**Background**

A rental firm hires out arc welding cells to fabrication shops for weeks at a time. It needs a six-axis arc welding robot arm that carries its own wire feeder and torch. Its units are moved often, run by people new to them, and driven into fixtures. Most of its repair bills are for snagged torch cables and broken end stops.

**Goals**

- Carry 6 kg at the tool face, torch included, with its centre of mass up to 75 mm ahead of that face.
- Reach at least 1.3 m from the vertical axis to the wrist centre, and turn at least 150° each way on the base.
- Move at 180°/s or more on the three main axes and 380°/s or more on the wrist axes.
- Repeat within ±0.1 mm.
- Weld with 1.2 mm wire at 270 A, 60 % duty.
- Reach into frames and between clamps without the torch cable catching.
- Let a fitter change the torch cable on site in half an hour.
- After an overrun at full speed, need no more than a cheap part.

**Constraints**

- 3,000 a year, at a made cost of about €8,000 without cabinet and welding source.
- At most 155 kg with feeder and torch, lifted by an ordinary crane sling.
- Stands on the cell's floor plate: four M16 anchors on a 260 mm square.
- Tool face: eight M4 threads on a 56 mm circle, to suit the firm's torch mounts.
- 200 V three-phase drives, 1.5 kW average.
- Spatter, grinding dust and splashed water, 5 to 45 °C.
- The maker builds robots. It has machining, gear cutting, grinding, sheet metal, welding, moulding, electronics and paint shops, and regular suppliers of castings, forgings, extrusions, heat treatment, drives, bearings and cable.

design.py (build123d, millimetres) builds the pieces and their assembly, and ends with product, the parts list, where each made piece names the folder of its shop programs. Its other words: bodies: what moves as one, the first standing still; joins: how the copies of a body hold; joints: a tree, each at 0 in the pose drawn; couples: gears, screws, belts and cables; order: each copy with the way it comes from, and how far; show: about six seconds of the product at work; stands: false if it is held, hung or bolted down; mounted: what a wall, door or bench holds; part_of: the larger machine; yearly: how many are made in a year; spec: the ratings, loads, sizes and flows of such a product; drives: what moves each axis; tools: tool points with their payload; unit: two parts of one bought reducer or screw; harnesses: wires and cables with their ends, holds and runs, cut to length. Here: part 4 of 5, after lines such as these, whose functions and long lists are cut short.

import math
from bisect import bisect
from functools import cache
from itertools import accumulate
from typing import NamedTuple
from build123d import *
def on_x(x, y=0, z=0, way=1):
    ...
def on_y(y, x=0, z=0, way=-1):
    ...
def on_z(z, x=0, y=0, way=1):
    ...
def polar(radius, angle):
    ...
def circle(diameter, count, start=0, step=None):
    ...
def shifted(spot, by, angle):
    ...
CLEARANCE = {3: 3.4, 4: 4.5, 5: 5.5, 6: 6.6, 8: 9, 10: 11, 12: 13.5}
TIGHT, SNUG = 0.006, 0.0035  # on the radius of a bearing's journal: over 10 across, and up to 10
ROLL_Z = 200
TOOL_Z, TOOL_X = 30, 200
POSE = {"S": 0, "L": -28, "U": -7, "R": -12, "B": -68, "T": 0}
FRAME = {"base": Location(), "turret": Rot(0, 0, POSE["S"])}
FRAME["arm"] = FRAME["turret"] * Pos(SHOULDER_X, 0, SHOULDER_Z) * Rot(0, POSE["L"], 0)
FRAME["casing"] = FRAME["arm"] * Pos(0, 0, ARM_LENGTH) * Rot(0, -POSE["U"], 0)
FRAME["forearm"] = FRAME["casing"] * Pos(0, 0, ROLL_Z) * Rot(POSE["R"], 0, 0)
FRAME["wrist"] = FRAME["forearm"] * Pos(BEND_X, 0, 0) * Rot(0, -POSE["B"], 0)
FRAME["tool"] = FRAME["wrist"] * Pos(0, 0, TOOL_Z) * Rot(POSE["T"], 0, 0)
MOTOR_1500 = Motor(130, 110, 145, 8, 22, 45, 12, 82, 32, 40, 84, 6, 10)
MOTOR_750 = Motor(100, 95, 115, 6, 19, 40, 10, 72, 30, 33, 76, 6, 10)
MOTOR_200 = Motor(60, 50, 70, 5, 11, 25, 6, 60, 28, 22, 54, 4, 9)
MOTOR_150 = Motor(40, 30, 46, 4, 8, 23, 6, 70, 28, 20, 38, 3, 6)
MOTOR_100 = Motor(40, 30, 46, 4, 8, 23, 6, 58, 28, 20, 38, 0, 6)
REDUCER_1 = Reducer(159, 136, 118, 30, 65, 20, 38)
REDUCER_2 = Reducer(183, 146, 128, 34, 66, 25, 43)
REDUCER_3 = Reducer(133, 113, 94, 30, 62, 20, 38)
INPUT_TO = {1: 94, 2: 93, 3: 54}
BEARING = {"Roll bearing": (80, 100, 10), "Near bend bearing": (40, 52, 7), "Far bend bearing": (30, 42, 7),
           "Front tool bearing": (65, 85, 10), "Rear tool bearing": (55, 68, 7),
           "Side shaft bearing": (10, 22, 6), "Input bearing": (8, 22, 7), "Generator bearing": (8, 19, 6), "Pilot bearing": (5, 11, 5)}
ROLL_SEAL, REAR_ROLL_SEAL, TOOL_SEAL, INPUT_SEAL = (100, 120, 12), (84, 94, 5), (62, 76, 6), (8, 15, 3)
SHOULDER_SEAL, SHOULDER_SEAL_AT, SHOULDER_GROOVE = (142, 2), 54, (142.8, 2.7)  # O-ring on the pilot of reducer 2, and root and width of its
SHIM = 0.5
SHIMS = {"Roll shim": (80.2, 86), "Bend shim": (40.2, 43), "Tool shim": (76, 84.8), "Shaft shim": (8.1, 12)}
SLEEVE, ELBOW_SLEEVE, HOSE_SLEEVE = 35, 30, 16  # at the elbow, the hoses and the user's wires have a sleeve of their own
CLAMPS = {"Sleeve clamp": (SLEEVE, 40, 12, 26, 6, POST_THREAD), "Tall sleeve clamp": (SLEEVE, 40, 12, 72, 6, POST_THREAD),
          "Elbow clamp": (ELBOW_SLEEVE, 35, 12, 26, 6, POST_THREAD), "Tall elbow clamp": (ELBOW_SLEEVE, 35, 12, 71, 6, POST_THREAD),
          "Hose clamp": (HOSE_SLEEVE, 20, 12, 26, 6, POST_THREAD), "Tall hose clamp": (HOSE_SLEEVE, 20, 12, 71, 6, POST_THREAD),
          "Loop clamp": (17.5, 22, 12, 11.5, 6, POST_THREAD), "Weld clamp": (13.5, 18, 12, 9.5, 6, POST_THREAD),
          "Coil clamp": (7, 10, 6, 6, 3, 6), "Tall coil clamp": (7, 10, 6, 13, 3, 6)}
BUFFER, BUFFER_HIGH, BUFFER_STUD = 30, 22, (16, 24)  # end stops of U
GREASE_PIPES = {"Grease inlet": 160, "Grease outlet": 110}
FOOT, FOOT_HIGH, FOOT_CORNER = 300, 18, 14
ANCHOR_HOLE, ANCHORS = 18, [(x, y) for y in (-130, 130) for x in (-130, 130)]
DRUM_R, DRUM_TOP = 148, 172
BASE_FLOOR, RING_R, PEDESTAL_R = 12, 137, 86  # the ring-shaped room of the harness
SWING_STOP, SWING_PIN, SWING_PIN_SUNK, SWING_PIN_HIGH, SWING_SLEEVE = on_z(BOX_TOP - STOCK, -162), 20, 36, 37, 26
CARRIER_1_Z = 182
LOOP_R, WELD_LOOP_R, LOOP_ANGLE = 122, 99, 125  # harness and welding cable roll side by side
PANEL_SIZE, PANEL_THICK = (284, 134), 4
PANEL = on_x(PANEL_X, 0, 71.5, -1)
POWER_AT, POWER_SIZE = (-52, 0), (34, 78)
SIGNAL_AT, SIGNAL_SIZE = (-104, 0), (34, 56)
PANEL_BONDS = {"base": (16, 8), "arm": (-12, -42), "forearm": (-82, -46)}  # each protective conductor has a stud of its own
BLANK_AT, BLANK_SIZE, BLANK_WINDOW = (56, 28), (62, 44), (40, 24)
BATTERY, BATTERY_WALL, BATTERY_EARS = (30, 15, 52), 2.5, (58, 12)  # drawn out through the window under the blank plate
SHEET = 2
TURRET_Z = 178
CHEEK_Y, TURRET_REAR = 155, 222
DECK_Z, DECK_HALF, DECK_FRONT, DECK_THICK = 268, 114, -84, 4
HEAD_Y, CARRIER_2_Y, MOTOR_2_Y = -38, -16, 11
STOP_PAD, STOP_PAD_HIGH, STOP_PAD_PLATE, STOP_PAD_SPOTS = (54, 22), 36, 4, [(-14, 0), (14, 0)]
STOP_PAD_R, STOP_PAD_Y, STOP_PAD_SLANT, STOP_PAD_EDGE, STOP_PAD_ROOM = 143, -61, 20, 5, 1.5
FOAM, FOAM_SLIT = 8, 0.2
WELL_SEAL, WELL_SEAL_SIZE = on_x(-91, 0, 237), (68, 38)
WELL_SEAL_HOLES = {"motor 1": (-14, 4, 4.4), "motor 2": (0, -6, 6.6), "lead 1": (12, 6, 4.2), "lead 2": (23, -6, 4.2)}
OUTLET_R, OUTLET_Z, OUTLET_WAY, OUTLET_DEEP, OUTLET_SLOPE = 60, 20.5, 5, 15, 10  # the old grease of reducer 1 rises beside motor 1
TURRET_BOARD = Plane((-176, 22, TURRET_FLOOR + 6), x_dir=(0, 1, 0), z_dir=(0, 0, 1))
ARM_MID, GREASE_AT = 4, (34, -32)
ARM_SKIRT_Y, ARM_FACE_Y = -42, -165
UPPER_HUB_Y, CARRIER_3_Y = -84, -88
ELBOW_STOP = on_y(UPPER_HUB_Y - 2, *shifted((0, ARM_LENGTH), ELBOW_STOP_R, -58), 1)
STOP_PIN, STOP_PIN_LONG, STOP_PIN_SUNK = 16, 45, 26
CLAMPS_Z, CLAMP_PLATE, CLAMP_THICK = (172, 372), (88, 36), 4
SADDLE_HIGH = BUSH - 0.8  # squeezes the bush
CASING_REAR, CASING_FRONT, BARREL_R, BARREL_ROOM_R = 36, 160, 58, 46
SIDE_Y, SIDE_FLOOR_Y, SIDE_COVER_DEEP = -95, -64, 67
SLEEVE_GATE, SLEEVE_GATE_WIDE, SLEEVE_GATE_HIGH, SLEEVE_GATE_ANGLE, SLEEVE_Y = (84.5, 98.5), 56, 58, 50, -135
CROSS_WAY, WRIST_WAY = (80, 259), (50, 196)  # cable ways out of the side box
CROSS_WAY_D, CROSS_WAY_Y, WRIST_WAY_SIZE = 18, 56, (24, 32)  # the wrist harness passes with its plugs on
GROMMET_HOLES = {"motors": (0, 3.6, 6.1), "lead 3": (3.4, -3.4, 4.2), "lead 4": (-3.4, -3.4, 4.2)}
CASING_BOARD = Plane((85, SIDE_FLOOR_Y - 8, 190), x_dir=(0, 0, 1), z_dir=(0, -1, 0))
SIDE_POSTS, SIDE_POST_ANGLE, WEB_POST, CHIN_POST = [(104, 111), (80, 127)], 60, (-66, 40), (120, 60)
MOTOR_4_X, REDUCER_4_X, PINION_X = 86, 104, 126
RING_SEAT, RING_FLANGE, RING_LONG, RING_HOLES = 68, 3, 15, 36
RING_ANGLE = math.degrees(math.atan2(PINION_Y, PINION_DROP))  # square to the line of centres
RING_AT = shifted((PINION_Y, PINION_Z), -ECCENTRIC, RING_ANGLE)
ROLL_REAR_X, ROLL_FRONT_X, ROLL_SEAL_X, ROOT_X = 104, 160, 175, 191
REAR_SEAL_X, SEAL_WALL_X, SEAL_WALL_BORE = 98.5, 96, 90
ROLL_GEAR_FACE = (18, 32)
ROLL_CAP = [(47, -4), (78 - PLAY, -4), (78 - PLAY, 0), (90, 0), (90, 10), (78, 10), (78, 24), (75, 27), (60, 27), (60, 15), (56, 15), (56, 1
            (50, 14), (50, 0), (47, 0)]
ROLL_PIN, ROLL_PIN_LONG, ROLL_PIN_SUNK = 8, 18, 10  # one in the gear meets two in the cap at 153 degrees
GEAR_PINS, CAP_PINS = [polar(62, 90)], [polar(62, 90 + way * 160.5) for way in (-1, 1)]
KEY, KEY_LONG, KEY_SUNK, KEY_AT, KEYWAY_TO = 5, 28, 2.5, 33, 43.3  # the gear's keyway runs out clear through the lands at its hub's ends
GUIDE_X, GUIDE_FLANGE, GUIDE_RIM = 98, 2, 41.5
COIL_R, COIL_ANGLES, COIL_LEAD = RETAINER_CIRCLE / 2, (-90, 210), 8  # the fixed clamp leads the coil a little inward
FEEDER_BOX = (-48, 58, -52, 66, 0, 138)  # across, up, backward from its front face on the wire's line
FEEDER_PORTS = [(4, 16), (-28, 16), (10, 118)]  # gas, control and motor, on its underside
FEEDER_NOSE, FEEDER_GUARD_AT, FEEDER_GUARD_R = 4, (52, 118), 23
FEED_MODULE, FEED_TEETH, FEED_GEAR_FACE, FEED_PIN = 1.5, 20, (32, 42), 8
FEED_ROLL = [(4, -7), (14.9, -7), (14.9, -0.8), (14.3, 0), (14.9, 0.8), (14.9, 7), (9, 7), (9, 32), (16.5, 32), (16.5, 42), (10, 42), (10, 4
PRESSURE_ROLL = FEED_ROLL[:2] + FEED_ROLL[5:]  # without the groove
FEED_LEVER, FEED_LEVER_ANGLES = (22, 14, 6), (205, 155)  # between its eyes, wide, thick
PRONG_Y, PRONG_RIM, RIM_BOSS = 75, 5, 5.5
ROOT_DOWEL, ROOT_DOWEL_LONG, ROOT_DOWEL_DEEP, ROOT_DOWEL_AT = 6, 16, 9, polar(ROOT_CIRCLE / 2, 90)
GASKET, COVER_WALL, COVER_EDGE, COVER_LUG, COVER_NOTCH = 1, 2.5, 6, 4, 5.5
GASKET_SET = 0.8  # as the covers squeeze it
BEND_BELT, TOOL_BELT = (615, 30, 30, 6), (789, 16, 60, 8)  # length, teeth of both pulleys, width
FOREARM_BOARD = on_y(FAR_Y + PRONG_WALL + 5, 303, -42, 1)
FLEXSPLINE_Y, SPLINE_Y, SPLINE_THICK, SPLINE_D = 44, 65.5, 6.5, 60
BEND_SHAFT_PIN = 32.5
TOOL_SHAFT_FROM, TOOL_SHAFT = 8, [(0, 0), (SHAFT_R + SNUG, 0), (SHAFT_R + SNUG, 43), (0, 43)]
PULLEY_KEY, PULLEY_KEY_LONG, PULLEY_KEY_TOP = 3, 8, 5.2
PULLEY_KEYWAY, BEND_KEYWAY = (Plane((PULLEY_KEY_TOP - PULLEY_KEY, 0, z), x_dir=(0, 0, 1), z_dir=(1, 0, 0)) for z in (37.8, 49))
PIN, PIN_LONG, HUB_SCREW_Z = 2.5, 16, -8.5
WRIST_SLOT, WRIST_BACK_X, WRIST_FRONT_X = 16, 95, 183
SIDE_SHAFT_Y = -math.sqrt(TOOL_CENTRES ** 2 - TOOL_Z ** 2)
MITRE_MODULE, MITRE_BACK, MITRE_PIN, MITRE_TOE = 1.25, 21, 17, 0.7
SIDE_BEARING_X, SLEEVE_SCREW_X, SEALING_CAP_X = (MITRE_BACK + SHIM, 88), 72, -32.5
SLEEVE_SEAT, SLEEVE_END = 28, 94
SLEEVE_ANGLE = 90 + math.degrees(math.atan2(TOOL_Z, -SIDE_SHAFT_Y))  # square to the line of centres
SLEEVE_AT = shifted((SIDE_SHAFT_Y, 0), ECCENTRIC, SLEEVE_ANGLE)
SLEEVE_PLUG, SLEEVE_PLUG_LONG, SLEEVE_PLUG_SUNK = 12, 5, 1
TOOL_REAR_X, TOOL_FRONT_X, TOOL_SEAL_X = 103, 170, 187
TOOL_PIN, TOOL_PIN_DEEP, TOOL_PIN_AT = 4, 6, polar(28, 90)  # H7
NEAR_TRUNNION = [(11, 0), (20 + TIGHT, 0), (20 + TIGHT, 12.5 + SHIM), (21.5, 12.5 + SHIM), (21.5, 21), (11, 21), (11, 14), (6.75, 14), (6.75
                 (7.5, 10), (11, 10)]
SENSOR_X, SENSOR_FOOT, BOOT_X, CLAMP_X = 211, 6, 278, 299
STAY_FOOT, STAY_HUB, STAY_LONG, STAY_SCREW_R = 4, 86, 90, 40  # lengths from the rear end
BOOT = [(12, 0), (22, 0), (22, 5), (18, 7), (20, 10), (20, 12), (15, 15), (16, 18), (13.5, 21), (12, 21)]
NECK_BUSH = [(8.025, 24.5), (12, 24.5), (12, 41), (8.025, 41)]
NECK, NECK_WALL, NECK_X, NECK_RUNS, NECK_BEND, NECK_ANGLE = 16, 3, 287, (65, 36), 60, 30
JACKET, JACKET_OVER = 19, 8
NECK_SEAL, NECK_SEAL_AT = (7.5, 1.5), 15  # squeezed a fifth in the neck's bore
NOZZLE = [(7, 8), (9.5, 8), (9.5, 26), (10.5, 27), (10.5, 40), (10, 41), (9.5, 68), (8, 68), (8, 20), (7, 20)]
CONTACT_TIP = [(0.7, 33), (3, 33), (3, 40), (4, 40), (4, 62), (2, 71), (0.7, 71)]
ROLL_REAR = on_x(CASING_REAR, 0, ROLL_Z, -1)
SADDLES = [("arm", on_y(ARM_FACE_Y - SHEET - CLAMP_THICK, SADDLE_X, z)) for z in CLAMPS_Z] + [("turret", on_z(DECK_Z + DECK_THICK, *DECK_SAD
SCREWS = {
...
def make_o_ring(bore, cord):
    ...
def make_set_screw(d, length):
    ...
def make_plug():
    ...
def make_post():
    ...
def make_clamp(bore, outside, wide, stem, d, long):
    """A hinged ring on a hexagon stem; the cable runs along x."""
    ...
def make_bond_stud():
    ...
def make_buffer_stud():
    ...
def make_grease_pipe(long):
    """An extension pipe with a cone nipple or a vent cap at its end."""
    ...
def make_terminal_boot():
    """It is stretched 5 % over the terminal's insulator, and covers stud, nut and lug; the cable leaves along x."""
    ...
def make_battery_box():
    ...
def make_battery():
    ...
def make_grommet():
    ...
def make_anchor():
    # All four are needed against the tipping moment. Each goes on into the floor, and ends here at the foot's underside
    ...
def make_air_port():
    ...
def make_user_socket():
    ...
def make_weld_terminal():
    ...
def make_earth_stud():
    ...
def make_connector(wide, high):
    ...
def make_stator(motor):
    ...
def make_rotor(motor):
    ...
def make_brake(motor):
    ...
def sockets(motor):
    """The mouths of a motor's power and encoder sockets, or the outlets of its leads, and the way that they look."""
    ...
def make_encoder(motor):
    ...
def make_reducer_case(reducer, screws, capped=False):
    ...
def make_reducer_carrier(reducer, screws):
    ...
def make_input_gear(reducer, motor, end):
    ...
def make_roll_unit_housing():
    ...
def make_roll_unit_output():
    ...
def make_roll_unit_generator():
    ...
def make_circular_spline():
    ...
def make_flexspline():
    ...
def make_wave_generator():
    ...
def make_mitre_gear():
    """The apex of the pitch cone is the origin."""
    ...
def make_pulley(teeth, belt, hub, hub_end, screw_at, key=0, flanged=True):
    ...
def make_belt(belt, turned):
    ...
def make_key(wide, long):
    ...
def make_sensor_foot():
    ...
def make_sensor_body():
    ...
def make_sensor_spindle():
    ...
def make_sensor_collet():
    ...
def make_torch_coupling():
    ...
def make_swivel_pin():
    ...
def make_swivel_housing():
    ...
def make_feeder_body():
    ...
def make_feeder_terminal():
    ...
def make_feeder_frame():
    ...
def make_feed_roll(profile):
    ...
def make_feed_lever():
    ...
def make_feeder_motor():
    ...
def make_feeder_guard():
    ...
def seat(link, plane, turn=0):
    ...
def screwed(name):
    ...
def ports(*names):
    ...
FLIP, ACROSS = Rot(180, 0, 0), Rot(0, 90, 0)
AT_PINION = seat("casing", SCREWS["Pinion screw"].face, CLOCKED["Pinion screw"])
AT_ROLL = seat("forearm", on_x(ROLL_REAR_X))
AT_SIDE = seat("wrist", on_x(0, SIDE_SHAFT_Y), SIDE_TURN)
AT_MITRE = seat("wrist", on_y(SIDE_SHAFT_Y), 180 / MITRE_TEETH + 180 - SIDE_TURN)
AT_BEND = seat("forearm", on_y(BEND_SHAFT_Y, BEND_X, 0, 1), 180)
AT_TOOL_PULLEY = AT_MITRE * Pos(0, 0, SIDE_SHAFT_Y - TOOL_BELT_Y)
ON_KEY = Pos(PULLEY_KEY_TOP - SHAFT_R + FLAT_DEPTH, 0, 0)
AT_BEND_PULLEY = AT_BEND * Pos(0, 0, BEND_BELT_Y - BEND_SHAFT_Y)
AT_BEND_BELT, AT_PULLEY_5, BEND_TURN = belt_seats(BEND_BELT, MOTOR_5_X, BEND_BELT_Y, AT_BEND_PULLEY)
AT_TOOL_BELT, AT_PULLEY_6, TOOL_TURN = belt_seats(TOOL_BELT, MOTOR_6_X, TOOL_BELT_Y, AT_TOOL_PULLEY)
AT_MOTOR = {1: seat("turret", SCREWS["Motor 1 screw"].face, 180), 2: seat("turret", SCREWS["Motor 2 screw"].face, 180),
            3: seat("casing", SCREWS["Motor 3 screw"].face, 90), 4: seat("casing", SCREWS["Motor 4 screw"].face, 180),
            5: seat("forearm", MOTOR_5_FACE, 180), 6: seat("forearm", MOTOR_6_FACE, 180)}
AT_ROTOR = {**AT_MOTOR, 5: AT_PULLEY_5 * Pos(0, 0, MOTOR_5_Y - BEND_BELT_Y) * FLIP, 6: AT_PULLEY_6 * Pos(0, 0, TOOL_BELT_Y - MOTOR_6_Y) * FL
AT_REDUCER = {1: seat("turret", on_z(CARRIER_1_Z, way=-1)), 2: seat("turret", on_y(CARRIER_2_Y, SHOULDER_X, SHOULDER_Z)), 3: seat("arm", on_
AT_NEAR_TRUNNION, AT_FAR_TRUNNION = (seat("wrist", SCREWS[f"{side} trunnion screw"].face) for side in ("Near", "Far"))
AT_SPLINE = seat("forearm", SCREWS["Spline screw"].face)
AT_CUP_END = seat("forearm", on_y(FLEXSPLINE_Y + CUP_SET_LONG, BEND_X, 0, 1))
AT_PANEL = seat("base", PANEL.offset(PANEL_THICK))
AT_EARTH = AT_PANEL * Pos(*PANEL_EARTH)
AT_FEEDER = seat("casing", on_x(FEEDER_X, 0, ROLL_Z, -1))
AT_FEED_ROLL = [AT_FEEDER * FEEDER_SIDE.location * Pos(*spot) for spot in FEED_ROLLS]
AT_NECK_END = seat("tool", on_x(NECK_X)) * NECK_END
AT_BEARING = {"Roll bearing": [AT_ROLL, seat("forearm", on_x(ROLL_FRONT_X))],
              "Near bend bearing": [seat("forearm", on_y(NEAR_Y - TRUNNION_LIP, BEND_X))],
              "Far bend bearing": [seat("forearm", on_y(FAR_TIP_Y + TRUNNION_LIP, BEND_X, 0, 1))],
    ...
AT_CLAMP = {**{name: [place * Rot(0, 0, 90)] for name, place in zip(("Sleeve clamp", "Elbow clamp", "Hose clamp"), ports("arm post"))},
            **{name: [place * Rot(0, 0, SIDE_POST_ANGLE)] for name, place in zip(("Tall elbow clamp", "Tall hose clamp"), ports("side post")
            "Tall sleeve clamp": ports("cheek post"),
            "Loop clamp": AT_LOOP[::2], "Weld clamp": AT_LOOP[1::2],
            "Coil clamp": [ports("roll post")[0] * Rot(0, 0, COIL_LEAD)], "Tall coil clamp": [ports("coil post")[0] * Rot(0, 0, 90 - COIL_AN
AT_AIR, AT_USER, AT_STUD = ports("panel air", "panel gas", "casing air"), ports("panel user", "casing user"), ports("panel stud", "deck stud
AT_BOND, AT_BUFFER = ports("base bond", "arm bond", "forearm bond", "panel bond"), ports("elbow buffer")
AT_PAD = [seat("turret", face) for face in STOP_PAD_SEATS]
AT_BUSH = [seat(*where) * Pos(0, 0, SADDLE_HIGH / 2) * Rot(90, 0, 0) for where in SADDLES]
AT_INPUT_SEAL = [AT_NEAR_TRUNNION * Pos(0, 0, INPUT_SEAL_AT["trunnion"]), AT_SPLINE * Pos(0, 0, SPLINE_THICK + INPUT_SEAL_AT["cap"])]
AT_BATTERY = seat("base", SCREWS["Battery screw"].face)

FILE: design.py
AT_GROMMET = seat("casing", on_y(CROSS_WAY_Y, *CROSS_WAY, 1))
AT_COUPLING = [AT_FEEDER * Pos(0, 0, -FEEDER_NOSE) * FLIP, seat("tool", on_x(SENSOR_X + SENSOR_FOOT, way=-1))]
AT_ROLL_PIN = [*(AT_ROLL * Pos(*spot, BEARING["Roll bearing"][2] + ROLL_GEAR_FACE[1] - ROLL_PIN_SUNK) for spot in GEAR_PINS),
               *(seat("casing", SCREWS["Roll cap screw"].face) * Pos(*spot, ROLL_CAP[0][1] + ROLL_PIN_SUNK - ROLL_PIN_LONG) for spot in CAP_PINS)]
POSTS = ["web post", "chin post", "root post"]
GREASE_SCREWS = ["mitre plug", "mitre vent", "barrel plug"]  # taper plugs, which tighten and seal in their through threads
PLUGS = ["shoulder plug", "elbow plug", "chin plug", "base plug"]


def each(places, piece):
    return [place * piece for place in places]


def clamps(name):
    return each(AT_CLAMP[name], make_clamp(*CLAMPS[name]))


def inner_rings(name):
    return each(AT_BEARING[name], make_inner_ring(*BEARING[name]))


def outer_rings(name):
    return each(AT_BEARING[name], make_outer_ring(*BEARING[name]))


if __name__ == "__main__":
    assembly = Compound(children=[
        FRAME["base"] * make_base(),  # Base-1
        *each([Pos(*spot, FOOT_HIGH) for spot in ANCHORS], make_anchor()),  # Anchor
        seat("base", PANEL) * make_connector_panel(),  # Connector panel-1
        AT_PANEL * Pos(*BLANK_AT) * make_blank_plate(),  # Blank plate-1
        AT_PANEL * make_terminal_plate(),  # Terminal plate-1
        AT_BATTERY * make_battery_box(),  # Battery box-1
        AT_BATTERY * make_battery(),  # Backup battery-1
        AT_PANEL * Pos(*POWER_AT) * make_connector(*POWER_SIZE),  # Power connector-1
        AT_PANEL * Pos(*SIGNAL_AT) * make_connector(*SIGNAL_SIZE),  # Encoder connector-1
        *each(AT_AIR, make_air_port()),  # Air port
        *each(AT_USER, make_user_socket()),  # User socket
        *each(AT_STUD, make_weld_terminal()),  # Weld terminal
        *each([AT_STUD[0], AT_STUD[1] * Rot(0, 0, -90)], make_terminal_boot()),  # Terminal boot
        AT_EARTH * make_earth_stud(),  # Earth stud-1
        *each(AT_BOND, make_bond_stud()),  # Bond stud
        *each([AT_PANEL * Pos(*spot) for spot in PANEL_BONDS.values()], make_bond_nut()),  # Bond nut
        *each(ports(*POSTS), make_post()),  # Tie post
        *clamps("Sleeve clamp"),  # Sleeve clamp
        *clamps("Tall sleeve clamp"),  # Tall sleeve clamp
        *clamps("Elbow clamp"),  # Elbow clamp
        *clamps("Tall elbow clamp"),  # Tall elbow clamp
        *clamps("Hose clamp"),  # Hose clamp
        *clamps("Tall hose clamp"),  # Tall hose clamp
        *clamps("Loop clamp"),  # Loop clamp
        *clamps("Weld clamp"),  # Weld clamp
        *clamps("Coil clamp"),  # Coil clamp
        *clamps("Tall coil clamp"),  # Tall coil clamp
        *each(ports(*PLUGS), make_plug()),  # Screw plug
        *each(ports(*VENT_DEEP, "roll vent"), make_set_screw(10, 8)),  # Vent plug
        *each(ports(*GREASE_SCREWS), make_set_screw(6, 6)),  # Grease screw

        ports("grease inlet")[0] * make_grease_pipe(GREASE_PIPES["Grease inlet"]),  # Grease inlet-1
        ports("grease outlet")[0] * make_grease_pipe(GREASE_PIPES["Grease outlet"]),  # Grease outlet-1
        *each(AT_BUFFER, make_buffer_stud()),  # Buffer stud
        *each(AT_BUFFER, make_tube(BUFFER_STUD[0] + 4, BUFFER, BUFFER_HIGH)),  # Buffer sleeve
        Pos(0, 0, DRUM_TOP) * make_tube(2 * RING_R + 1, 2 * RING_R + 9, TURRET_Z - DRUM_TOP),  # Felt strip-1
        seat("base", on_z(CARRIER_1_Z, way=-1)) * make_reducer_case(REDUCER_1, passed(SCREWS["Case 1 screw"], on_z(REDUCER_1.flange_to, way=-1))),  # Reducer 1 case-1
        AT_REDUCER[1] * make_reducer_carrier(REDUCER_1, SCREWS["Carrier 1 screw"]),  # Reducer 1 carrier-1
        AT_MOTOR[1] * make_input_gear(REDUCER_1, MOTOR_750, INPUT_TO[1]),  # Reducer 1 input gear-1
        FRAME["turret"] * make_turret(),  # Turret-1
        seat("turret", on_z(TURRET_Z)) * make_motor_base(),  # Motor base-1
        seat("base", SWING_STOP) * make_swing_pin(),  # Swing pin-1
        seat("base", SWING_STOP) * make_tube(SWING_PIN - 0.5, SWING_SLEEVE, SWING_PIN_HIGH),  # Swing pin sleeve-1
        *each(AT_PAD, make_stop_pad(0, STOP_PAD_PLATE, CLEARANCE[4])),  # Stop pad plate
        *each(AT_PAD, make_stop_pad(STOP_PAD_PLATE, STOP_PAD_HIGH, counterbore(4), STOP_PAD_EDGE)),  # Stop pad
        seat("arm", ELBOW_STOP.offset(-STOP_PIN_SUNK)) * make_tube(0, STOP_PIN, STOP_PIN_LONG),  # Stop pin-1
        seat("turret", on_z(DECK_Z)) * make_deck_cover(),  # Deck cover-1
        seat("turret", WELL_SEAL) * make_well_seal(),  # Well seal-1
        *each([seat("turret", on_y(y)) for y in (-CHEEK_Y, CHEEK_Y + SHEET)], make_cheek_cover()),  # Cheek cover
        *each([seat("turret", TURRET_BOARD), seat("casing", CASING_BOARD), seat("forearm", FOREARM_BOARD)], make_encoder_board()),  # Encoder board
        *each([AT_MOTOR[1], AT_MOTOR[3]], make_stator(MOTOR_750)),  # Stator 750 W
        *each([AT_ROTOR[1], AT_ROTOR[3]], make_rotor(MOTOR_750)),  # Rotor 750 W
        *each([AT_MOTOR[1], AT_MOTOR[3]], make_brake(MOTOR_750)),  # Brake 750 W
        *each([AT_MOTOR[1], AT_MOTOR[3]], make_encoder(MOTOR_750)),  # Encoder 750 W
        AT_MOTOR[2] * make_stator(MOTOR_1500),  # Stator 1500 W-1
        AT_ROTOR[2] * make_rotor(MOTOR_1500),  # Rotor 1500 W-1
        AT_MOTOR[2] * make_brake(MOTOR_1500),  # Brake 1500 W-1
        AT_MOTOR[2] * make_encoder(MOTOR_1500),  # Encoder 1500 W-1
        AT_REDUCER[2] * make_reducer_carrier(REDUCER_2, SCREWS["Carrier 2 screw"]),  # Reducer 2 carrier-1
        seat("arm", on_y(CARRIER_2_Y)) * make_reducer_case(REDUCER_2, tapped(CASE_2_HOLES, on_z(REDUCER_2.flange_to)), True),  # Reducer 2 case-1
        seat("arm", on_y(CARRIER_2_Y - SHOULDER_SEAL_AT)) * make_o_ring(*SHOULDER_SEAL),  # Shoulder seal-1
        AT_MOTOR[2] * make_input_gear(REDUCER_2, MOTOR_1500, INPUT_TO[2]),  # Reducer 2 input gear-1
        FRAME["arm"] * make_lower_arm(),  # Lower arm-1
        seat("arm", on_y(ARM_FACE_Y, ARM_MID, sum(CLAMPS_Z) / 2)) * make_arm_cover(),  # Arm cover-1
        *each([seat("arm", on_y(ARM_FACE_Y - SHEET, ARM_MID, z)) for z in CLAMPS_Z], make_clamp_plate()),  # Clamp plate
        *each([seat(*where) for where in SADDLES], make_saddle()),  # Saddle
        *each(AT_BUSH, make_cable_bush()),  # Cable bush
        AT_REDUCER[3] * make_reducer_carrier(REDUCER_3, SCREWS["Carrier 3 screw"]),  # Reducer 3 carrier-1
        seat("casing", on_y(CARRIER_3_Y, way=1)) * make_reducer_case(REDUCER_3, passed(SCREWS["Case 3 screw"], on_z(REDUCER_3.flange_to, way=-1))),  # Reducer 3 case-1
        AT_MOTOR[3] * make_input_gear(REDUCER_3, MOTOR_750, INPUT_TO[3]),  # Reducer 3 input gear-1
        FRAME["casing"] * make_elbow_casing(),  # Elbow casing-1
        seat("casing", on_y(SIDE_Y)) * make_side_cover(),  # Side cover-1
        seat("casing", on_y(SIDE_Y)) * GATE.offset(-1).location * make_gate_seal(),  # Gate seal-1
        AT_GROMMET * make_grommet(),  # Grommet-1
        AT_MOTOR[4] * make_stator(MOTOR_200),  # Stator 200 W-1
        AT_ROTOR[4] * make_rotor(MOTOR_200),  # Rotor 200 W-1
        AT_MOTOR[4] * make_brake(MOTOR_200),  # Brake 200 W-1
        AT_MOTOR[4] * make_encoder(MOTOR_200),  # Encoder 200 W-1
        AT_MOTOR[4] * make_roll_unit_housing(),  # Reducer 4 housing-1
        AT_MOTOR[4] * make_roll_unit_generator(),  # Reducer 4 wave generator-1
        AT_PINION * Pos(0, 0, MOTOR_4_X - PINION_X) * FLIP * make_roll_unit_output(),  # Reducer 4 output-1
        AT_PINION * make_roll_pinion(),  # Roll pinion-1
        seat("casing", on_x(REDUCER_4_X + RING_FLANGE, *RING_AT), RING_ANGLE) * make_eccentric_ring(),  # Eccentric ring-1
        AT_ROLL * make_roll_shaft(),  # Roll shaft-1
        AT_ROLL * Pos(0, 0, BEARING["Roll bearing"][2]) * make_roll_gear(),  # Roll gear-1
        seat("forearm", on_x(ROLL_FRONT_X - SHIM)) * make_tube(*SHIMS["Roll shim"], SHIM),  # Roll shim-1
        *each(AT_ROLL_PIN, make_tube(0, ROLL_PIN + 2 * TIGHT, ROLL_PIN_LONG)),  # Roll stop pin
        seat("casing", SCREWS["Bearing ring screw"].face) * make_bearing_ring(),  # Bearing ring-1
        AT_ROLL * Pos(40 - KEY_SUNK, 0, KEY_AT) * ACROSS * make_key(KEY, KEY_LONG),  # Key-1
        seat("forearm", SCREWS["Retainer screw"].face) * make_roll_retainer(),  # Roll retainer-1
        seat("casing", SCREWS["Roll cap screw"].face) * make_roll_cap(),  # Roll cap-1
        seat("casing", on_x(ROLL_SEAL_X, 0, ROLL_Z)) * make_lip_seal(*ROLL_SEAL),  # Roll seal-1
        seat("casing", on_x(REAR_SEAL_X + REAR_ROLL_SEAL[2], 0, ROLL_Z, -1)) * make_lip_seal(*REAR_ROLL_SEAL),  # Rear roll seal-1
        seat("forearm", on_x(ROOT_X - ROOT_DOWEL_LONG / 2, *ROOT_DOWEL_AT)) * make_tube(0, ROOT_DOWEL, ROOT_DOWEL_LONG),  # Root dowel-1
        seat("casing", ROLL_REAR) * make_rear_plate(),  # Rear plate-1
        seat("forearm", on_x(GUIDE_X)) * make_guide_tube(),  # Guide tube-1
        seat("casing", on_z(ROLL_Z)) * make_feeder_bracket(),  # Feeder bracket-1
        AT_FEEDER * make_feeder_body(),  # Feeder body-1
        AT_FEEDER * make_feeder_motor(),  # Feeder motor-1
        AT_FEEDER * make_feeder_guard(),  # Feeder guard-1
        AT_FEEDER * make_feeder_frame(),  # Feeder frame-1
        AT_FEEDER * make_feeder_terminal(),  # Feeder terminal-1
        *each(AT_FEED_ROLL[:2], make_feed_roll(FEED_ROLL)),  # Feed roll
        *each([place * Rot(0, 0, 180 / FEED_TEETH) for place in AT_FEED_ROLL[2:]], make_feed_roll(PRESSURE_ROLL)),  # Pressure roll
        *each([place * Pos(0, 0, FEED_ROLL[-1][1]) * Rot(0, 0, angle) for place, angle in zip(AT_FEED_ROLL[2:], FEED_LEVER_ANGLES)], make_feed_lever()),  # Feed lever
        FRAME["forearm"] * make_forearm(),  # Forearm-1
        *each([seat("forearm", on_y(y)) for y in (-PRONG_Y, PRONG_Y + GASKET)], make_cover_gasket()),  # Cover gasket
        seat("forearm", on_y(-PRONG_Y - GASKET_SET)) * make_near_cover(),  # Near cover-1
        seat("forearm", on_y(PRONG_Y + GASKET_SET, way=1)) * make_far_cover(),  # Far cover-1
        *each([seat("forearm", SCREWS[f"Plate {k} screw"].face) for k in (5, 6)], make_motor_plate()),  # Motor plate
        AT_MOTOR[5] * make_stator(MOTOR_150),  # Stator 150 W-1
        AT_MOTOR[6] * make_stator(MOTOR_100),  # Stator 100 W-1
        AT_ROTOR[5] * make_rotor(MOTOR_150),  # Rotor 150 W-1
        AT_ROTOR[6] * make_rotor(MOTOR_100),  # Rotor 100 W-1
        AT_MOTOR[5] * make_brake(MOTOR_150),  # Brake 150 W-1
        AT_MOTOR[6] * make_brake(MOTOR_100),  # Brake 100 W-1
        AT_MOTOR[5] * make_encoder(MOTOR_150),  # Encoder 150 W-1
        AT_MOTOR[6] * make_encoder(MOTOR_100),  # Encoder 100 W-1
        AT_PULLEY_5 * make_pulley(BEND_BELT[1], BEND_BELT[3], 16, -8, 0, PULLEY_KEY),  # Bend pulley-1
        AT_BEND_PULLEY * make_pulley(BEND_BELT[2], BEND_BELT[3], 0, -4, 0, PULLEY_KEY, False),  # Plain pulley-1
        AT_PULLEY_6 * make_pulley(TOOL_BELT[1], TOOL_BELT[3], 18, -11.5, HUB_SCREW_Z),  # Small pulley-1
        AT_TOOL_PULLEY * make_pulley(TOOL_BELT[2], TOOL_BELT[3], 12.4, -6.5, 0, PULLEY_KEY, False),  # Large pulley-1
        *each([AT_MITRE * Pos(0, 0, TOOL_SHAFT_FROM) * PULLEY_KEYWAY.location, AT_BEND * BEND_KEYWAY.location], make_key(PULLEY_KEY, PULLEY_KEY_LONG)),  # Pulley key
        *each([at * Pos(7.5, 0, 0) * ACROSS for at in (AT_PULLEY_5 * ON_KEY, AT_BEND_PULLEY * ON_KEY, AT_PULLEY_6 * Pos(0, 0, HUB_SCREW_Z), AT_TOOL_PULLEY * ON_KEY)], make_set_screw(3, 4)),  # Pulley screw
        AT_BEND_BELT * make_belt(BEND_BELT, BEND_TURN),  # Bend belt-1
        AT_TOOL_BELT * make_belt(TOOL_BELT, TOOL_TURN),  # Tool belt-1
        AT_SPLINE * make_circular_spline(),  # Circular spline-1
        seat("wrist", on_y(FLEXSPLINE_Y, way=1)) * make_flexspline(),  # Flexspline-1
        AT_BEND * make_wave_generator(),  # Wave generator-1
        AT_BEND * make_bend_shaft(),  # Bend shaft-1
        AT_SPLINE * Pos(0, 0, SPLINE_THICK) * make_input_cap(),  # Input cap-1
        *each(AT_INPUT_SEAL, make_lip_seal(*INPUT_SEAL)),  # Input seal
        FRAME["wrist"] * make_wrist_body(),  # Wrist body-1
        AT_NEAR_TRUNNION * make_near_trunnion(),  # Near trunnion-1
        AT_NEAR_TRUNNION * Pos(0, 0, NEAR_TRUNNION[2][1] - SHIM) * make_tube(*SHIMS["Bend shim"], SHIM),  # Bend shim-1
        AT_FAR_TRUNNION * make_far_trunnion(),  # Far trunnion-1
        AT_MITRE * Pos(0, 0, TOOL_SHAFT_FROM) * make_tool_shaft(),  # Tool shaft-1
        *each([AT_MITRE, AT_SIDE], make_mitre_gear()),  # Mitre gear
        *each([AT_MITRE * Pos(0, 0, MITRE_BACK), AT_SIDE * Pos(0, 0, MITRE_BACK), AT_CUP_END], make_tube(*SHIMS["Shaft shim"], SHIM)),  # Shaft shim
        *each([at * Pos(-PIN_LONG / 2, 0, z) * ACROSS for at, z in ((AT_MITRE, MITRE_PIN), (AT_SIDE, MITRE_PIN), (AT_BEND, BEND_SHAFT_PIN))], make_tube(1.5, PIN, PIN_LONG)),  # Spring pin
        AT_SIDE * make_side_shaft(),  # Side shaft-1
        seat("wrist", on_x(0, SIDE_SHAFT_Y), SLEEVE_ANGLE) * make_bearing_sleeve(),  # Bearing sleeve-1
        seat("wrist", on_y(SLEEVE_AT[0] - SLEEVE_SEAT / 2 - 6 + TIGHT, SLEEVE_SCREW_X)) * make_set_screw(4, 6),  # Sleeve screw-1
        ports("sleeve plug")[0] * make_set_screw(SLEEVE_PLUG, SLEEVE_PLUG_LONG),  # Sleeve plug-1
        seat("wrist", on_x(SEALING_CAP_X, *SLEEVE_AT)) * make_tube(0, SLEEVE_SEAT, 4),  # Sealing cap-1
        seat("tool", on_x(0)) * make_tool_flange(),  # Tool flange-1
        seat("wrist", SCREWS["Front cap screw"].face) * make_front_cap(),  # Front cap-1
        seat("wrist", on_x(WRIST_FRONT_X - 3, 0, TOOL_Z)) * make_tube(*SHIMS["Tool shim"], SHIM),  # Tool shim-1
        seat("wrist", on_x(TOOL_SEAL_X, 0, TOOL_Z)) * make_lip_seal(*TOOL_SEAL),  # Tool seal-1
        *each([seat("tool", on_x(x - 5, *TOOL_PIN_AT)) for x in (TOOL_X, SENSOR_X)], make_tube(0, TOOL_PIN, 10)),  # Dowel pin
        seat("tool", on_x(TOOL_X)) * make_torch_mount(),  # Torch mount-1
        seat("tool", on_x(SENSOR_X)) * make_sensor_foot(),  # Shock sensor foot-1
        seat("tool", on_x(SENSOR_X + SENSOR_FOOT)) * make_sensor_body(),  # Shock sensor body-1
        seat("tool", on_x(BOOT_X)) * make_sensor_spindle(),  # Shock sensor spindle-1
        seat("tool", on_x(BOOT_X)) * make_fitting(BOOT),  # Shock sensor boot-1
        seat("tool", on_x(BOOT_X)) * make_sensor_collet(),  # Shock sensor collet-1
        AT_COUPLING[0] * make_torch_coupling(),  # Torch coupling-1
        AT_COUPLING[1] * make_swivel_pin(),  # Swivel pin-1
        AT_COUPLING[1] * make_swivel_housing(),  # Swivel housing-1
        seat("wrist", on_x(WRIST_BACK_X - STAY_FOOT, 0, TOOL_Z)) * make_swivel_stay(),  # Swivel stay-1
        seat("tool", on_x(CLAMP_X)) * make_neck_clamp(),  # Neck clamp-1
        seat("tool", on_x(NECK_X)) * make_torch_neck(),  # Torch neck-1
        seat("tool", on_x(NECK_X)) * make_neck_bush(),  # Neck bush-1
        seat("tool", on_x(NECK_X)) * bent_tube(JACKET, NECK, -NECK_BUSH[-1][1], JACKET_OVER),  # Neck jacket-1
        AT_NECK_END * make_neck_ferrule(),  # Neck ferrule-1
        seat("tool", on_x(BOOT_X + NECK_SEAL_AT)) * make_o_ring(*NECK_SEAL),  # Neck seal-1
        seat("tool", on_x(NECK_X)) * make_neck_liner(),  # Neck liner-1
        AT_NECK_END * make_tip_holder(),  # Tip holder-1
        AT_NECK_END * make_fitting(CONTACT_TIP),  # Contact tip-1
        AT_NECK_END * make_fitting(NOZZLE),  # Gas nozzle-1
        *inner_rings("Roll bearing"),  # Roll bearing inner
        *outer_rings("Roll bearing"),  # Roll bearing outer
        *inner_rings("Near bend bearing"),  # Near bend bearing inner
        *outer_rings("Near bend bearing"),  # Near bend bearing outer
        *inner_rings("Far bend bearing"),  # Far bend bearing inner
        *outer_rings("Far bend bearing"),  # Far bend bearing outer
        *inner_rings("Front tool bearing"),  # Front tool bearing inner
        *outer_rings("Front tool bearing"),  # Front tool bearing outer
        *inner_rings("Rear tool bearing"),  # Rear tool bearing inner
        *outer_rings("Rear tool bearing"),  # Rear tool bearing outer
        *inner_rings("Side shaft bearing"),  # Side shaft bearing inner
        *outer_rings("Side shaft bearing"),  # Side shaft bearing outer
        *inner_rings("Input bearing"),  # Input bearing inner
        *outer_rings("Input bearing"),  # Input bearing outer
        *inner_rings("Generator bearing"),  # Generator bearing inner
        *outer_rings("Generator bearing"),  # Generator bearing outer
        *inner_rings("Pilot bearing"),  # Pilot bearing inner
        *outer_rings("Pilot bearing"),  # Pilot bearing outer
        *screwed("Case 1 screw"),  # Case 1 screw
        *screwed("Panel screw"),  # Panel screw
        *screwed("Connector screw"),  # Connector screw
        *screwed("Blank screw"),  # Blank screw
        *screwed("Battery screw"),  # Battery screw
        *screwed("Terminal plate screw"),  # Terminal plate screw
        *screwed("Motor base screw"),  # Motor base screw
        *screwed("Carrier 1 screw"),  # Carrier 1 screw
        *screwed("Motor 1 screw"),  # Motor 1 screw
        *screwed("Input 1 screw"),  # Input 1 screw
        *screwed("Input 2 screw"),  # Input 2 screw
        *screwed("Input 3 screw"),  # Input 3 screw
        *screwed("Input 4 screw"),  # Input 4 screw
        *screwed("Carrier 2 screw"),  # Carrier 2 screw
        *screwed("Motor 2 screw"),  # Motor 2 screw
        *screwed("Deck screw"),  # Deck screw
        *screwed("Near cheek screw"),  # Near cheek screw
        *screwed("Far cheek screw"),  # Far cheek screw
        *screwed("Front pad screw"),  # Front pad screw
        *screwed("Rear pad screw"),  # Rear pad screw
        *screwed("Case 2 screw"),  # Case 2 screw
        *screwed("Carrier 3 screw"),  # Carrier 3 screw
        *screwed("Clamp plate screw"),  # Clamp plate screw
        *screwed("Lower saddle screw"),  # Lower saddle screw
        *screwed("Upper saddle screw"),  # Upper saddle screw
        *screwed("Deck saddle screw"),  # Deck saddle screw
        *screwed("Case 3 screw"),  # Case 3 screw
        *screwed("Motor 3 screw"),  # Motor 3 screw
        *screwed("Reducer 4 screw"),  # Reducer 4 screw
        *screwed("Motor 4 screw"),  # Motor 4 screw
        *screwed("Pinion screw"),  # Pinion screw
        *screwed("Roll cap screw"),  # Roll cap screw
        *screwed("Bearing ring screw"),  # Bearing ring screw
        *screwed("Rear plate screw"),  # Rear plate screw
        *screwed("Bracket screw"),  # Bracket screw
        *screwed("Feeder screw"),  # Feeder screw
        *screwed("Side cover screw"),  # Side cover screw
        *screwed("Retainer screw"),  # Retainer screw
        *screwed("Guide screw"),  # Guide screw
        *screwed("Root screw"),  # Root screw
        *screwed("Motor 5 screw"),  # Motor 5 screw
        *screwed("Motor 6 screw"),  # Motor 6 screw
        *screwed("Plate 5 screw"),  # Plate 5 screw
        *screwed("Plate 6 screw"),  # Plate 6 screw
        *screwed("Spline screw"),  # Spline screw
        *screwed("Bend grease screw"),  # Bend grease screw
        *screwed("Near cover screw"),  # Near cover screw
        *screwed("Far cover screw"),  # Far cover screw
        *screwed("Near trunnion screw"),  # Near trunnion screw
        *screwed("Far trunnion screw"),  # Far trunnion screw
        *screwed("Front cap screw"),  # Front cap screw
        *screwed("Stay screw"),  # Stay screw
        *screwed("Mount screw"),  # Mount screw
        *screwed("Sensor screw"),  # Sensor screw
        *screwed("Neck screw"),  # Neck screw
        *screwed("Turret board screw"),  # Turret board screw
        *screwed("Casing board screw"),  # Casing board screw
        *screwed("Forearm board screw"),  # Forearm board screw
    ])


# ================================================================ wiring
# The sleeves at shoulder and elbow are coil springs in a wrap, with the wires loose inside
# All rails come from the controller's cabinet, where the stop circuit cuts the drives and lets the brakes fall in.
#   200 V three-phase, one servo amplifier for each motor: power connector -> main harness -> motors 1 to 4, and on through the wrist harness to 5 and 6
#     (5.4, 9.3, 5.4, 1.6, 1.3 and 0.9 A; motors 1 to 3 take up to 20 A for seconds, on contacts of 40 A), each with its earth
#   earth: power connector -> earth stud, which takes the site's earth lead outside -> steel panel -> three bond studs, one wire on each -> bond studs in base, lower arm and forearm;
#     turret and casing are bonded through their motors
#   24 V, 2.4 A, one brake output for each motor: power connector -> main harness -> the same six plugs
#   5 V, 0.9 A, and three serial pairs: encoder connector -> main harness -> three encoder boards -> two encoder leads each; FG joins all their screens to the cabinet's earth
#   3.6 V, 0.3 mA while the controller is off: battery box -> the same boards; its 4.8 Ah keep the turn counts for 22 months without mains
#   24 V, 3 A, from the welding source for feed motor and gas valve: user socket in the base -> main harness -> user socket at the elbow -> feeder cable
#   welding current, 270 A at 60 % duty (210 A without end): base terminal -> weld loop -> deck terminal -> welding cable -> feeder -> torch cable; it returns through the work
#   shielding gas and air: two hoses from the base to the elbow; the shock sensor's pair lies in the torch cable
def at(link, x, y, z):
    return (FRAME[link] * Pos(x, y, z)).position


def way(link, x, y, z):
    return (at(link, x, y, z) - at(link, 0, 0, 0)).normalized()


def led(link, *points):
    return [at(link, *point) for point in points]


def end(copy, by, place, mouth, out=(0, 0, -1), **more):
    return {"on": copy, "by": by, "at": (place * Pos(*mouth)).position, "out": (place * Pos(*out)).position - place.position, **more}


def hold(link, point, along, **by):
    return {"at": at(link, *point), "along": way(link, *along), **by}


def gripped(copy, place, middle, along=(0, 0, 1), **more):
    return {"by": copy, "at": (place * Pos(*middle)).position, "along": (place * Pos(*along)).position - place.position, **more}


def clamped(name, k=1, **more):
    return gripped(f"{name}-{k}", AT_CLAMP[name][k - 1], (0, 0, CLAMPS[name][3]), (1, 0, 0), **more)


def in_well_seal(hole):
    return gripped("Well seal-1", seat("turret", WELL_SEAL), (*WELL_SEAL_HOLES[hole][:2], FOAM / 2))


def in_grommet(hole):
    return gripped("Grommet-1", AT_GROMMET, (*GROMMET_HOLES[hole][:2], -FOAM / 2))


def bond(k, out):
    return {"on": f"Bond stud-{k}", "by": "ring M4", "at": (AT_BOND[k - 1] * Pos(0, 0, 4)).position, "out": out, "row": AT_BOND[k - 1].z_axis.direction}


def inline(name, side, mates):
    """One half of a pair of plugs where two harnesses part; side 1 is the half that is fed."""
    link, by, mouth, out, row = INLINE[name]
    return {"body": link, "by": by, "at": at(link, *mouth), "out": way(link, *out) * side, "row": way(link, *row), "mates": f"{mates}.{name}"}


def motor_plug(k, encoder=False):
    motor = MOTORS[MOTOR_OF[k][:-2]][0]
    kinds = {2: ("M23 6", "M12 8"), 5: ("lead", "lead"), 6: ("Micro-Fit 2x3", "JST GH 6")}.get(k, ("M17 7", "M12 8"))
    return end(f"Encoder {MOTOR_OF[k]}", kinds[encoder], AT_MOTOR[k], sockets(motor)[encoder], sockets(motor)[2], row=AT_MOTOR[k].y_axis.direction,
               fitted_in_place=motor.large, keyed=MARKED)


def feeder_port(k, by):
    u, w = FEEDER_PORTS[k]
    return end("Feeder body-1", by, AT_FEEDER, (u, FEEDER_BOX[2] - 10, w), (0, -1, 0))


MOTORS = {"1500 W": (MOTOR_1500, "7.16 N m, 4000 rpm", 8200), "750 W": (MOTOR_750, "2.39 N m, 5000 rpm", 4000), "200 W": (MOTOR_200, "0.64 N m, 6000 rpm", 1500),
          "150 W": (MOTOR_150, "0.48 N m, 6000 rpm", 850), "100 W": (MOTOR_100, "0.32 N m, 6000 rpm", 700)}
MOTOR_OF = {1: "750 W-1", 2: "1500 W-1", 3: "750 W-2", 4: "200 W-1", 5: "150 W-1", 6: "100 W-1"}
PHASES = {1: (18, 5.4), 2: (14, 9.3), 3: (18, 5.4), 4: (22, 1.6), 5: (24, 1.3), 6: (24, 0.9)}  # AWG, amps
WELD_AMPS, TORCH_STRANDS = 210, 8
MARKED, BOND_WIRE = "axis number on a marker sleeve", "AWG18 PTFE 600 V green-yellow"
BUS = [("+5V", "red", 0.3), ("GND", "black", 0.3), ("DATA+", "blue", 0.02), ("DATA-", "white", 0.02), ("FG", "green", 0)]  # FG is the screen's drain wire
BACKUP = [("CELL", "AWG26 PTFE orange", 0.001), ("GND", "AWG26 PTFE black", 0.001)]
USER = [("FEED+", "red", 1.3), ("FEED+", "red", 1.3), ("FEED-", "black", 1.3), ("FEED-", "black", 1.3), ("VALVE+", "brown", 0.4), ("VALVE-", "blue", 0.4),
        ("SHOCK1", "white", 0.02), ("SHOCK2", "grey", 0.02)]
INLINE = {"wrist power": ("casing", "Micro-Fit 2x7", (52, -146, 224), (0, 0, 1), (1, 0, 0)),
          "wrist bus": ("casing", "Micro-Fit 2x4", (48, -128, 224), (0, 0, 1), (1, 0, 0)),
          "motor 5": ("forearm", "Micro-Fit 2x3", (296, 82, -69), (-1, 0, 0), (0, 1, 0))}
LOOP_TURN, WELD_LOOP_TURN = -15, 25  # the harness turns ahead of the welding cable, so that the two bends roll clear of each other

def rolling_loop(radius, turn, clamp):
    """Two legs round the pedestal, on the base's floor and under the turret, and the U between them."""
    low, high = BASE_FLOOR + CLAMPS[clamp][3], TURRET_Z - CLAMPS[clamp][3]
    leg = range(90, turn, -35)
    bend = [(turn - math.degrees(u / radius), (low + high) / 2 + v) for u, v in circle(high - low, 5, -90, 45)]
    length = 2 * radius * math.radians(LOOP_ANGLE - turn) + math.pi * (high - low) / 2
    return [round(length), *led("base", *[(*polar(radius, a), z) for a, z in [*((a, low) for a in leg), *bend, *((a, high) for a in reversed(leg))]])]


def coil(turns=3, steps=48):
    """Nearly four turns round the guide tube, set in a shrunk jacket, which open and close between radii of 33 and 41 as R runs."""
    first, sweep = COIL_ANGLES[0], COIL_ANGLES[1] - COIL_ANGLES[0] + 360 * turns + POSE["R"]
    start, stop = CASING_REAR + 3 + CLAMPS["Coil clamp"][3], GUIDE_X - CLAMPS["Tall coil clamp"][3]
    return led("casing", *[(start + (stop - start) * k / steps, *shifted((0, ROLL_Z), COIL_R, first + sweep * k / steps)) for k in range(1, steps)])


def motor_wires(k, starts, ends):
    gauge, amps = PHASES[k]
    cores = [(f"U{k}", gauge, "red", amps), (f"V{k}", gauge, "white", amps), (f"W{k}", gauge, "blue", amps), ("PE", gauge, "green-yellow", 0),
             (f"BRAKE{k}+", 24, "yellow", 0.4), (f"BRAKE{k}-", 24, "grey", 0.4)]
    return [[net, a, b, f"AWG{size} PTFE 600 V {colour}", load] for (net, size, colour, load), a, b in zip(cores, starts, ends)]


def pins(plug, before=0, count=6):
    return [f"{plug}.{before + k + 1}" for k in range(count)]


def supply_pins(k):
    """Motors 1 to 3 have their phases and earths in the heavy module; brakes and small motors are in the light one."""
    return pins("heavy", 4 * k - 4, 4) + pins("light", 2 * k - 2, 2) if k < 4 else pins("light", 6 * k - 18)


def wrist_pins(k):
    return pins("wrist power", 6 * k - 30)


def bus_cable(start, stop, before=0):
    return {"kind": "2x2x0.2 screened twisted-pair robot cable", "d": 3.6, "from": start, "to": stop,
            "cores": [[net, str(before + pin), str(pin), colour, amps] for pin, (net, colour, amps) in enumerate(BUS, 1)]}


def backup_wires(start, stop, before=len(BUS)):
    return [[net, a, b, size, amps] for (net, size, amps), a, b in zip(BACKUP, pins(start, before), pins(stop, len(BUS)))]


BUS_ENDS = ["board 1", "board 2", "wrist bus"]
MAIN_HARNESS = {
    "name": "Main harness", "after": "Tie post-3",
    "ends": {"heavy": end("Connector panel-1", "heavy-duty 13", AT_PANEL, (POWER_AT[0], -16, -14), drawn="Power connector-1", amps=40, mm2=6),
             "light": end("Connector panel-1", "heavy-duty 24", AT_PANEL, (POWER_AT[0], 16, -14), drawn="Power connector-1", amps=10),
             "signal": end("Connector panel-1", "heavy-duty 25", AT_PANEL, (*SIGNAL_AT, -14), drawn="Encoder connector-1", amps=5),
             "battery": end("Battery box-1", "JST XA 6", AT_BATTERY, (0, 0, BATTERY[2] + BATTERY_WALL - PANEL_THICK), (0, 0, 1), row=AT_BATTERY.x_axis.direction),
             "user 1": end("Connector panel-1", "M12 8", AT_USER[0], (0, 0, -10), drawn="User socket-1"),
             "user 2": end("Elbow casing-1", "M12 8", AT_USER[1], (0, 0, -10), drawn="User socket-2", fitted_in_place=True),
             **{f"air {k}": end(f"Air port-{k}", "fitting", place, (0, 0, -16)) for k, place in enumerate(AT_AIR, 1)},
             "earth": end("Earth stud-1", "ring M6", AT_EARTH, (0, 0, -10), (-0.5, -0.8, 0), row=-AT_EARTH.z_axis.direction),
             "base earth": bond(4, way("base", 0, 1, 0.3)), "arm earth": bond(5, way("base", 0, 0.3, 1)), "forearm earth": bond(6, way("base", 0, -0.1, 1)),
             "base bond": bond(1, way("base", -0.8, 0.6, 0)), "arm bond": bond(2, way("arm", 0, 0, -1)),
             **{f"motor {k}": motor_plug(k) for k in (1, 2, 4)}, "motor 3": motor_plug(3) | {"exit": way("casing", 0.35, 0, -1)},  # an angled plug
             **{name: inline(name, 1, "Wrist harness") for name in ("wrist power", "wrist bus")},
             **{f"board {k}": {"board": f"Encoder board-{k}", "ref": "J1"} for k in (1, 2)}},
    "holds": {"box": hold("base", (-134, 46, 40), (0.8, 0.6, -0.2)),
              "floor": clamped("Loop clamp"), "ceiling": clamped("Loop clamp", 2),
              "deck": hold("turret", (-122, -8, 206), (0, -1, 0.6)),
              "well 1": in_well_seal("motor 1"), "well 2": in_well_seal("motor 2"),
              "pipe": hold("turret", (-9, OUTLET_R, 310), (0, 0, 1), tie="Grease outlet-1"),
              "cheek": clamped("Tall sleeve clamp"), "arm low": clamped("Sleeve clamp"), "arm high": clamped("Elbow clamp"), "gate": clamped("Tall elbow clamp"),
              "arm hoses": clamped("Hose clamp"), "gate hoses": clamped("Tall hose clamp"), "ports": hold("casing", (88, -112, 182), (-0.1, 0.5, 1)),
              "arm": hold("arm", (ARM_MID, -130, 240), (0, 0, 1)),
              "side box": hold("casing", (104, -136, 196), (-0.2, 0.1, 1)),
              "grommet": in_grommet("motors"),
              "far side": hold("casing", (76, 84, 205), (-0.2, 0, -1)),
              "web": hold("casing", (-75, 22, 40), (0, 0, -1), tie="Tie post-1")},
    "runs": [*([name, length, "box"] for name, length in {"heavy": 108, "light": 118, "signal": 130, "battery": 150, "user 1": 125, "air 1": 135, "air 2": 212, "base bond": 115}.items()),
             *([name, length, "box"] for name, length in {"earth": 240, "base earth": 135, "arm earth": 125, "forearm earth": 125}.items()),
             {"via": ["box", 88, "floor"], "cover": "braid"},
             {"via": ["floor", *rolling_loop(LOOP_R, LOOP_TURN, "Loop clamp"), "ceiling"], "cover": "sleeve"},
             {"via": ["ceiling", 135, at("turret", -112, 50, 176), "deck"], "cover": "braid"},
             ["deck", 160, *led("turret", (-135, -50, 232), (-165, -30, 244)), "board 1"],
             ["deck", 110, *led("turret", (-126, -42, 226), (-130, -30, 248), (-112, -15, 244)), "well 1", 50, "motor 1"],
             {"via": ["deck", 125, *led("turret", (-132, -38, 220), (-142, -20, 230), (-118, -1, 231)), "well 2", 150, *led("turret", (-64, 22, 228), (-50, 50, 244), (-16, 60, 276)), "pipe",
                      200, *led("turret", (6, 54, 370), (40, 50, 430), (66, 50, 456)), "motor 2"], "cover": "sleeve"},
             {"via": ["deck", 205, *led("turret", (-98, -66, 220), (-58, -108, 236)), "cheek"], "cover": "braid"},
             {"via": ["cheek", 480, *led("turret", (85, -132, 288), (145, -138, 335), (168, -140, 412)), *led("arm", (14, -140, 30), (10, -134, 130)), "arm low"], "cover": f"sleeve {SLEEVE - 1}"},
             {"via": ["arm low", 22, "arm", 87, "arm high"], "cover": "braid"}, ["arm", 72, "arm bond"],
             {"via": ["arm high", 455, *led("arm", (9, -134, 450), (-5, -148, 536)), *led("casing", (-8, -145, -9), (12, -140, 36), (72, SLEEVE_Y, 74)), "gate"],
              "cover": f"sleeve {ELBOW_SLEEVE - 1}"},
             {"via": ["gate", 92, "side box"], "cover": "braid"},
             {"via": ["arm", 76, "arm hoses"], "cover": "braid"},
             {"via": ["arm hoses", 484, *led("arm", (-15, -132, 450), (-24, -140, 536)), *led("casing", (-30, -138, -3), (-12, -136, 48), (48, SLEEVE_Y, 88)), "gate hoses"],
              "cover": f"sleeve {HOSE_SLEEVE - 1}"},
             {"via": ["gate hoses", 64, "ports"], "cover": "braid"},
             *(["ports", length, name] for name, length in {"user 2": 72, "air 3": 81, "air 4": 93}.items()),
             *(["side box", length, name] for name, length in {"wrist power": 103, "wrist bus": 113}.items()),
             ["side box", 118, *led("casing", (100, -134, 226), (94, -112, 214)), "board 2"],
             {"via": ["side box", 232, *led("casing", (90, -112, 246), (80, -60, 256), (80, 0, 255.5)), "grommet", 72, "far side"], "cover": "sleeve"},
             {"via": ["far side", 135, at("casing", 74, 78, 140), "motor 4"], "cover": "sleeve"},
             {"via": ["far side", 280, *led("casing", (30, 84, 155), (-50, 52, 140)), "web"], "cover": "sleeve"},
             {"via": ["web", 340, *led("casing", (-84, 28, -50), (-78, 40, -130), (-42, 50, -156), (-10, 60, -124), (-6, 70, -90)), "motor 3"], "cover": "conduit 10"}],
    "wires": [*(wire for k in MOTOR_OF for wire in motor_wires(k, supply_pins(k), pins(f"motor {k}") if k < 5 else wrist_pins(k))),
              ["PE", "heavy.13", "earth.1", "2.5 mm2 green-yellow"], ["PE", "base earth.1", "base bond.1", "2.5 mm2 green-yellow"],
              ["PE", "arm earth.1", "arm bond.1", BOND_WIRE], ["PE", "forearm earth.1", "wrist power.13", BOND_WIRE],
              *(wire for k, name in enumerate(BUS_ENDS) for wire in backup_wires("battery", name, 2 * k)),
              *([net, f"user 1.{pin}", f"user 2.{pin}", f"AWG22 PTFE {colour}", amps] for pin, (net, colour, amps) in enumerate(USER, 1))],
    "cables": [*(bus_cable("signal", name, len(BUS) * k) for k, name in enumerate(BUS_ENDS)),
               *({"kind": "PU hose 6x4", "d": 6, "from": f"air {k}", "to": f"air {k + 2}"} for k in (1, 2))],
}
WELD_LOOP = {
    "name": "Weld loop", "after": "Tie post-3",
    "ends": {"base": end("Weld terminal-1", "ring M8", AT_STUD[0], (0, 0, -18), (-1, -0.2, 0), row=-AT_STUD[0].z_axis.direction, mm2=70),
             "deck": end("Weld terminal-2", "ring M8", AT_STUD[1], (0, 0, -18), (-1, -0.1, 0), row=-AT_STUD[1].z_axis.direction, mm2=70)},
    "holds": {"floor": clamped("Weld clamp"), "ceiling": clamped("Weld clamp", 2)},
    "runs": [["base", 256, *led("base", (-200, -4, 30), (-120, 22, 26)), "floor"],
             {"via": ["floor", *rolling_loop(WELD_LOOP_R, WELD_LOOP_TURN, "Weld clamp"), "ceiling"], "cover": "sleeve"},
             ["ceiling", 425, *led("turret", (-98, 40, 174), (-106, -10, 202), (-122, -62, 212), (-168, -70, 226), (-196, -24, 240), (-196, 26, 242)), "deck"]],
    "wires": [["WELD", "base.1", "deck.1", "70 mm2 silicone black", WELD_AMPS]],
}
# The front leg of the wrist harness goes through the empty roll shaft with its plugs on, while the rest hangs out of the barrel. The guide tube slides in with that leg in its notch
# and is screwed down. Only then is the coil wound on and clamped, and its tail passed into the side box.
WRIST_HARNESS = {
    "name": "Wrist harness", "after": "Tie post-3",
    "ends": {**{name: inline(name, -1, "Main harness") | {"after": "Tall coil clamp-1"} for name in ("wrist power", "wrist bus")},
             "motor 5": inline("motor 5", 1, "Motor 5 lead"), "motor 6": motor_plug(6),
             "board": {"board": "Encoder board-3", "ref": "J1"}, "bond": bond(3, way("forearm", 1, 0, 0))},
    "holds": {"fork": hold("casing", (50, -94, 187), (0, 1, 0.1)), "fixed": clamped("Coil clamp"), "turning": clamped("Tall coil clamp", after="Tall coil clamp-1"),
              "root": hold("forearm", (240, -20, -43), (1, -0.1, -0.1), tie="Tie post-3")},
    "runs": [["wrist power", 70, "fork"], ["wrist bus", 50, "fork"],
             {"via": ["fork", 104, *led("casing", (45, -64, 192), (43, -37, 182)), "fixed"], "cover": "braid"},
             {"via": ["fixed", 880, *coil(), "turning"], "cover": "shrink"},
             ["turning", 185, *led("forearm", (99, -6, -31), (130, 0, -31.3), (194, 0, -31), (206, 0, -38)), "root"],
             ["root", 95, *led("forearm", (258, -10, -48), (254, 25, -56)), "motor 6"],
             ["root", 165, *led("forearm", (258, -4, -50), (244, 40, -62), (250, 74, -66)), "motor 5"],
             ["root", 85, *led("forearm", (266, -30, -50), (268, -46, -66)), "bond"],
             ["root", 180, *led("forearm", (256, -4, -42), (243, 40, -50), (246, 72, -50), (270, 93, -44)), "board"]],
    "wires": [*(wire for k in (5, 6) for wire in motor_wires(k, wrist_pins(k), pins(f"motor {k}"))), ["PE", "wrist power.13", "bond.1", BOND_WIRE], *backup_wires("wrist bus", "board")],
    "cables": [bus_cable("wrist bus", "board")],
}
# Motor 5 comes with its leads, which follow its flank out of the window and are plugged under the far cover.
MOTOR_5_LEAD = {"name": "Motor 5 lead", "after": "Encoder board-3", "ends": {"motor 5": inline("motor 5", -1, "Wrist harness"), "motor": motor_plug(5)},
                "runs": [["motor 5", 154, *led("forearm", (340, 70, -70), (358, 52, -69), (358, 0, -66)), "motor"]], "wires": motor_wires(5, pins("motor 5"), pins("motor"))}
ENCODER_HOLDS = {1: {"well": in_well_seal("lead 1")},
                 2: {"well": in_well_seal("lead 2"), "pipe": hold("turret", (-3, OUTLET_R + 7.5, 300), (0, 0, 1), tie="Grease outlet-1")},
                 3: {"grommet": in_grommet("lead 3"), "chin": hold("casing", (CHIN_POST[0] - 8.5, 102, CHIN_POST[1]), (-0.2, 0, -1), tie="Tie post-2")},
                 4: {"grommet": in_grommet("lead 4")}}
ENCODER_RUNS = {1: [105, at("turret", -148, 10, 238), "well", 58],
                2: [125, *led("turret", (-176, 18, 232), (-130, 23, 231)), "well", 135, *led("turret", (-62, 36, 236), (-40, 58, 250), (-10, 67, 274)), "pipe",
                    195, *led("turret", (10, 66, 360), (56, 70, 428))],
                3: [240, *led("casing", (96, -112, 210), (88, -100, 252), (83.4, -40, 262)), "grommet", 235, at("casing", 98, 100, 190), "chin",
                    280, *led("casing", (74, 112, -4), (66, 110, -50), (48, 92, -96), (22, 46, -98))],
                4: [235, *led("casing", (74, -112, 208), (77, -100, 252), (76.6, -40, 262)), "grommet", 192, *led("casing", (66, 76, 220), (60, 72, 160), (58, 82, 115))],
                5: [210, *led("forearm", (304, 93, -26), (341, 76, -33), (358, 52, -39), (358, 0, -42))],
                6: [135, *led("forearm", (272, 92, -56), (250, 72, -46), (250, 48, -44))]}


def encoder_lead(k):
    board = f"Encoder board-{(k + 1) // 2}"
    cores = [[net, str(pin), str(pin), colour, amps / 2] for pin, (net, colour, amps) in enumerate([*BUS, ("BAT", "orange", 0.002)], 1)]
    return {"name": f"Encoder lead {k}", "after": "Tie post-3", "holds": ENCODER_HOLDS.get(k, {}),
            "ends": {"board": {"board": board, "ref": f"J{3 - k % 2}", "keyed": MARKED}, "encoder": motor_plug(k, True)},
            "runs": [{"via": ["board", *ENCODER_RUNS[k], "encoder"], **({"cover": "sleeve"} if k < 5 else {})}],
            "cables": [{"kind": "5x0.14 screened twisted-pair cable", "d": 3.6, "from": "board", "to": "encoder", "cores": cores}]}


WELD_Y = ARM_FACE_Y - SHEET - CLAMP_THICK - SADDLE_HIGH / 2
HARNESSES = [
    MAIN_HARNESS, WELD_LOOP, WRIST_HARNESS, MOTOR_5_LEAD, *map(encoder_lead, MOTOR_OF),
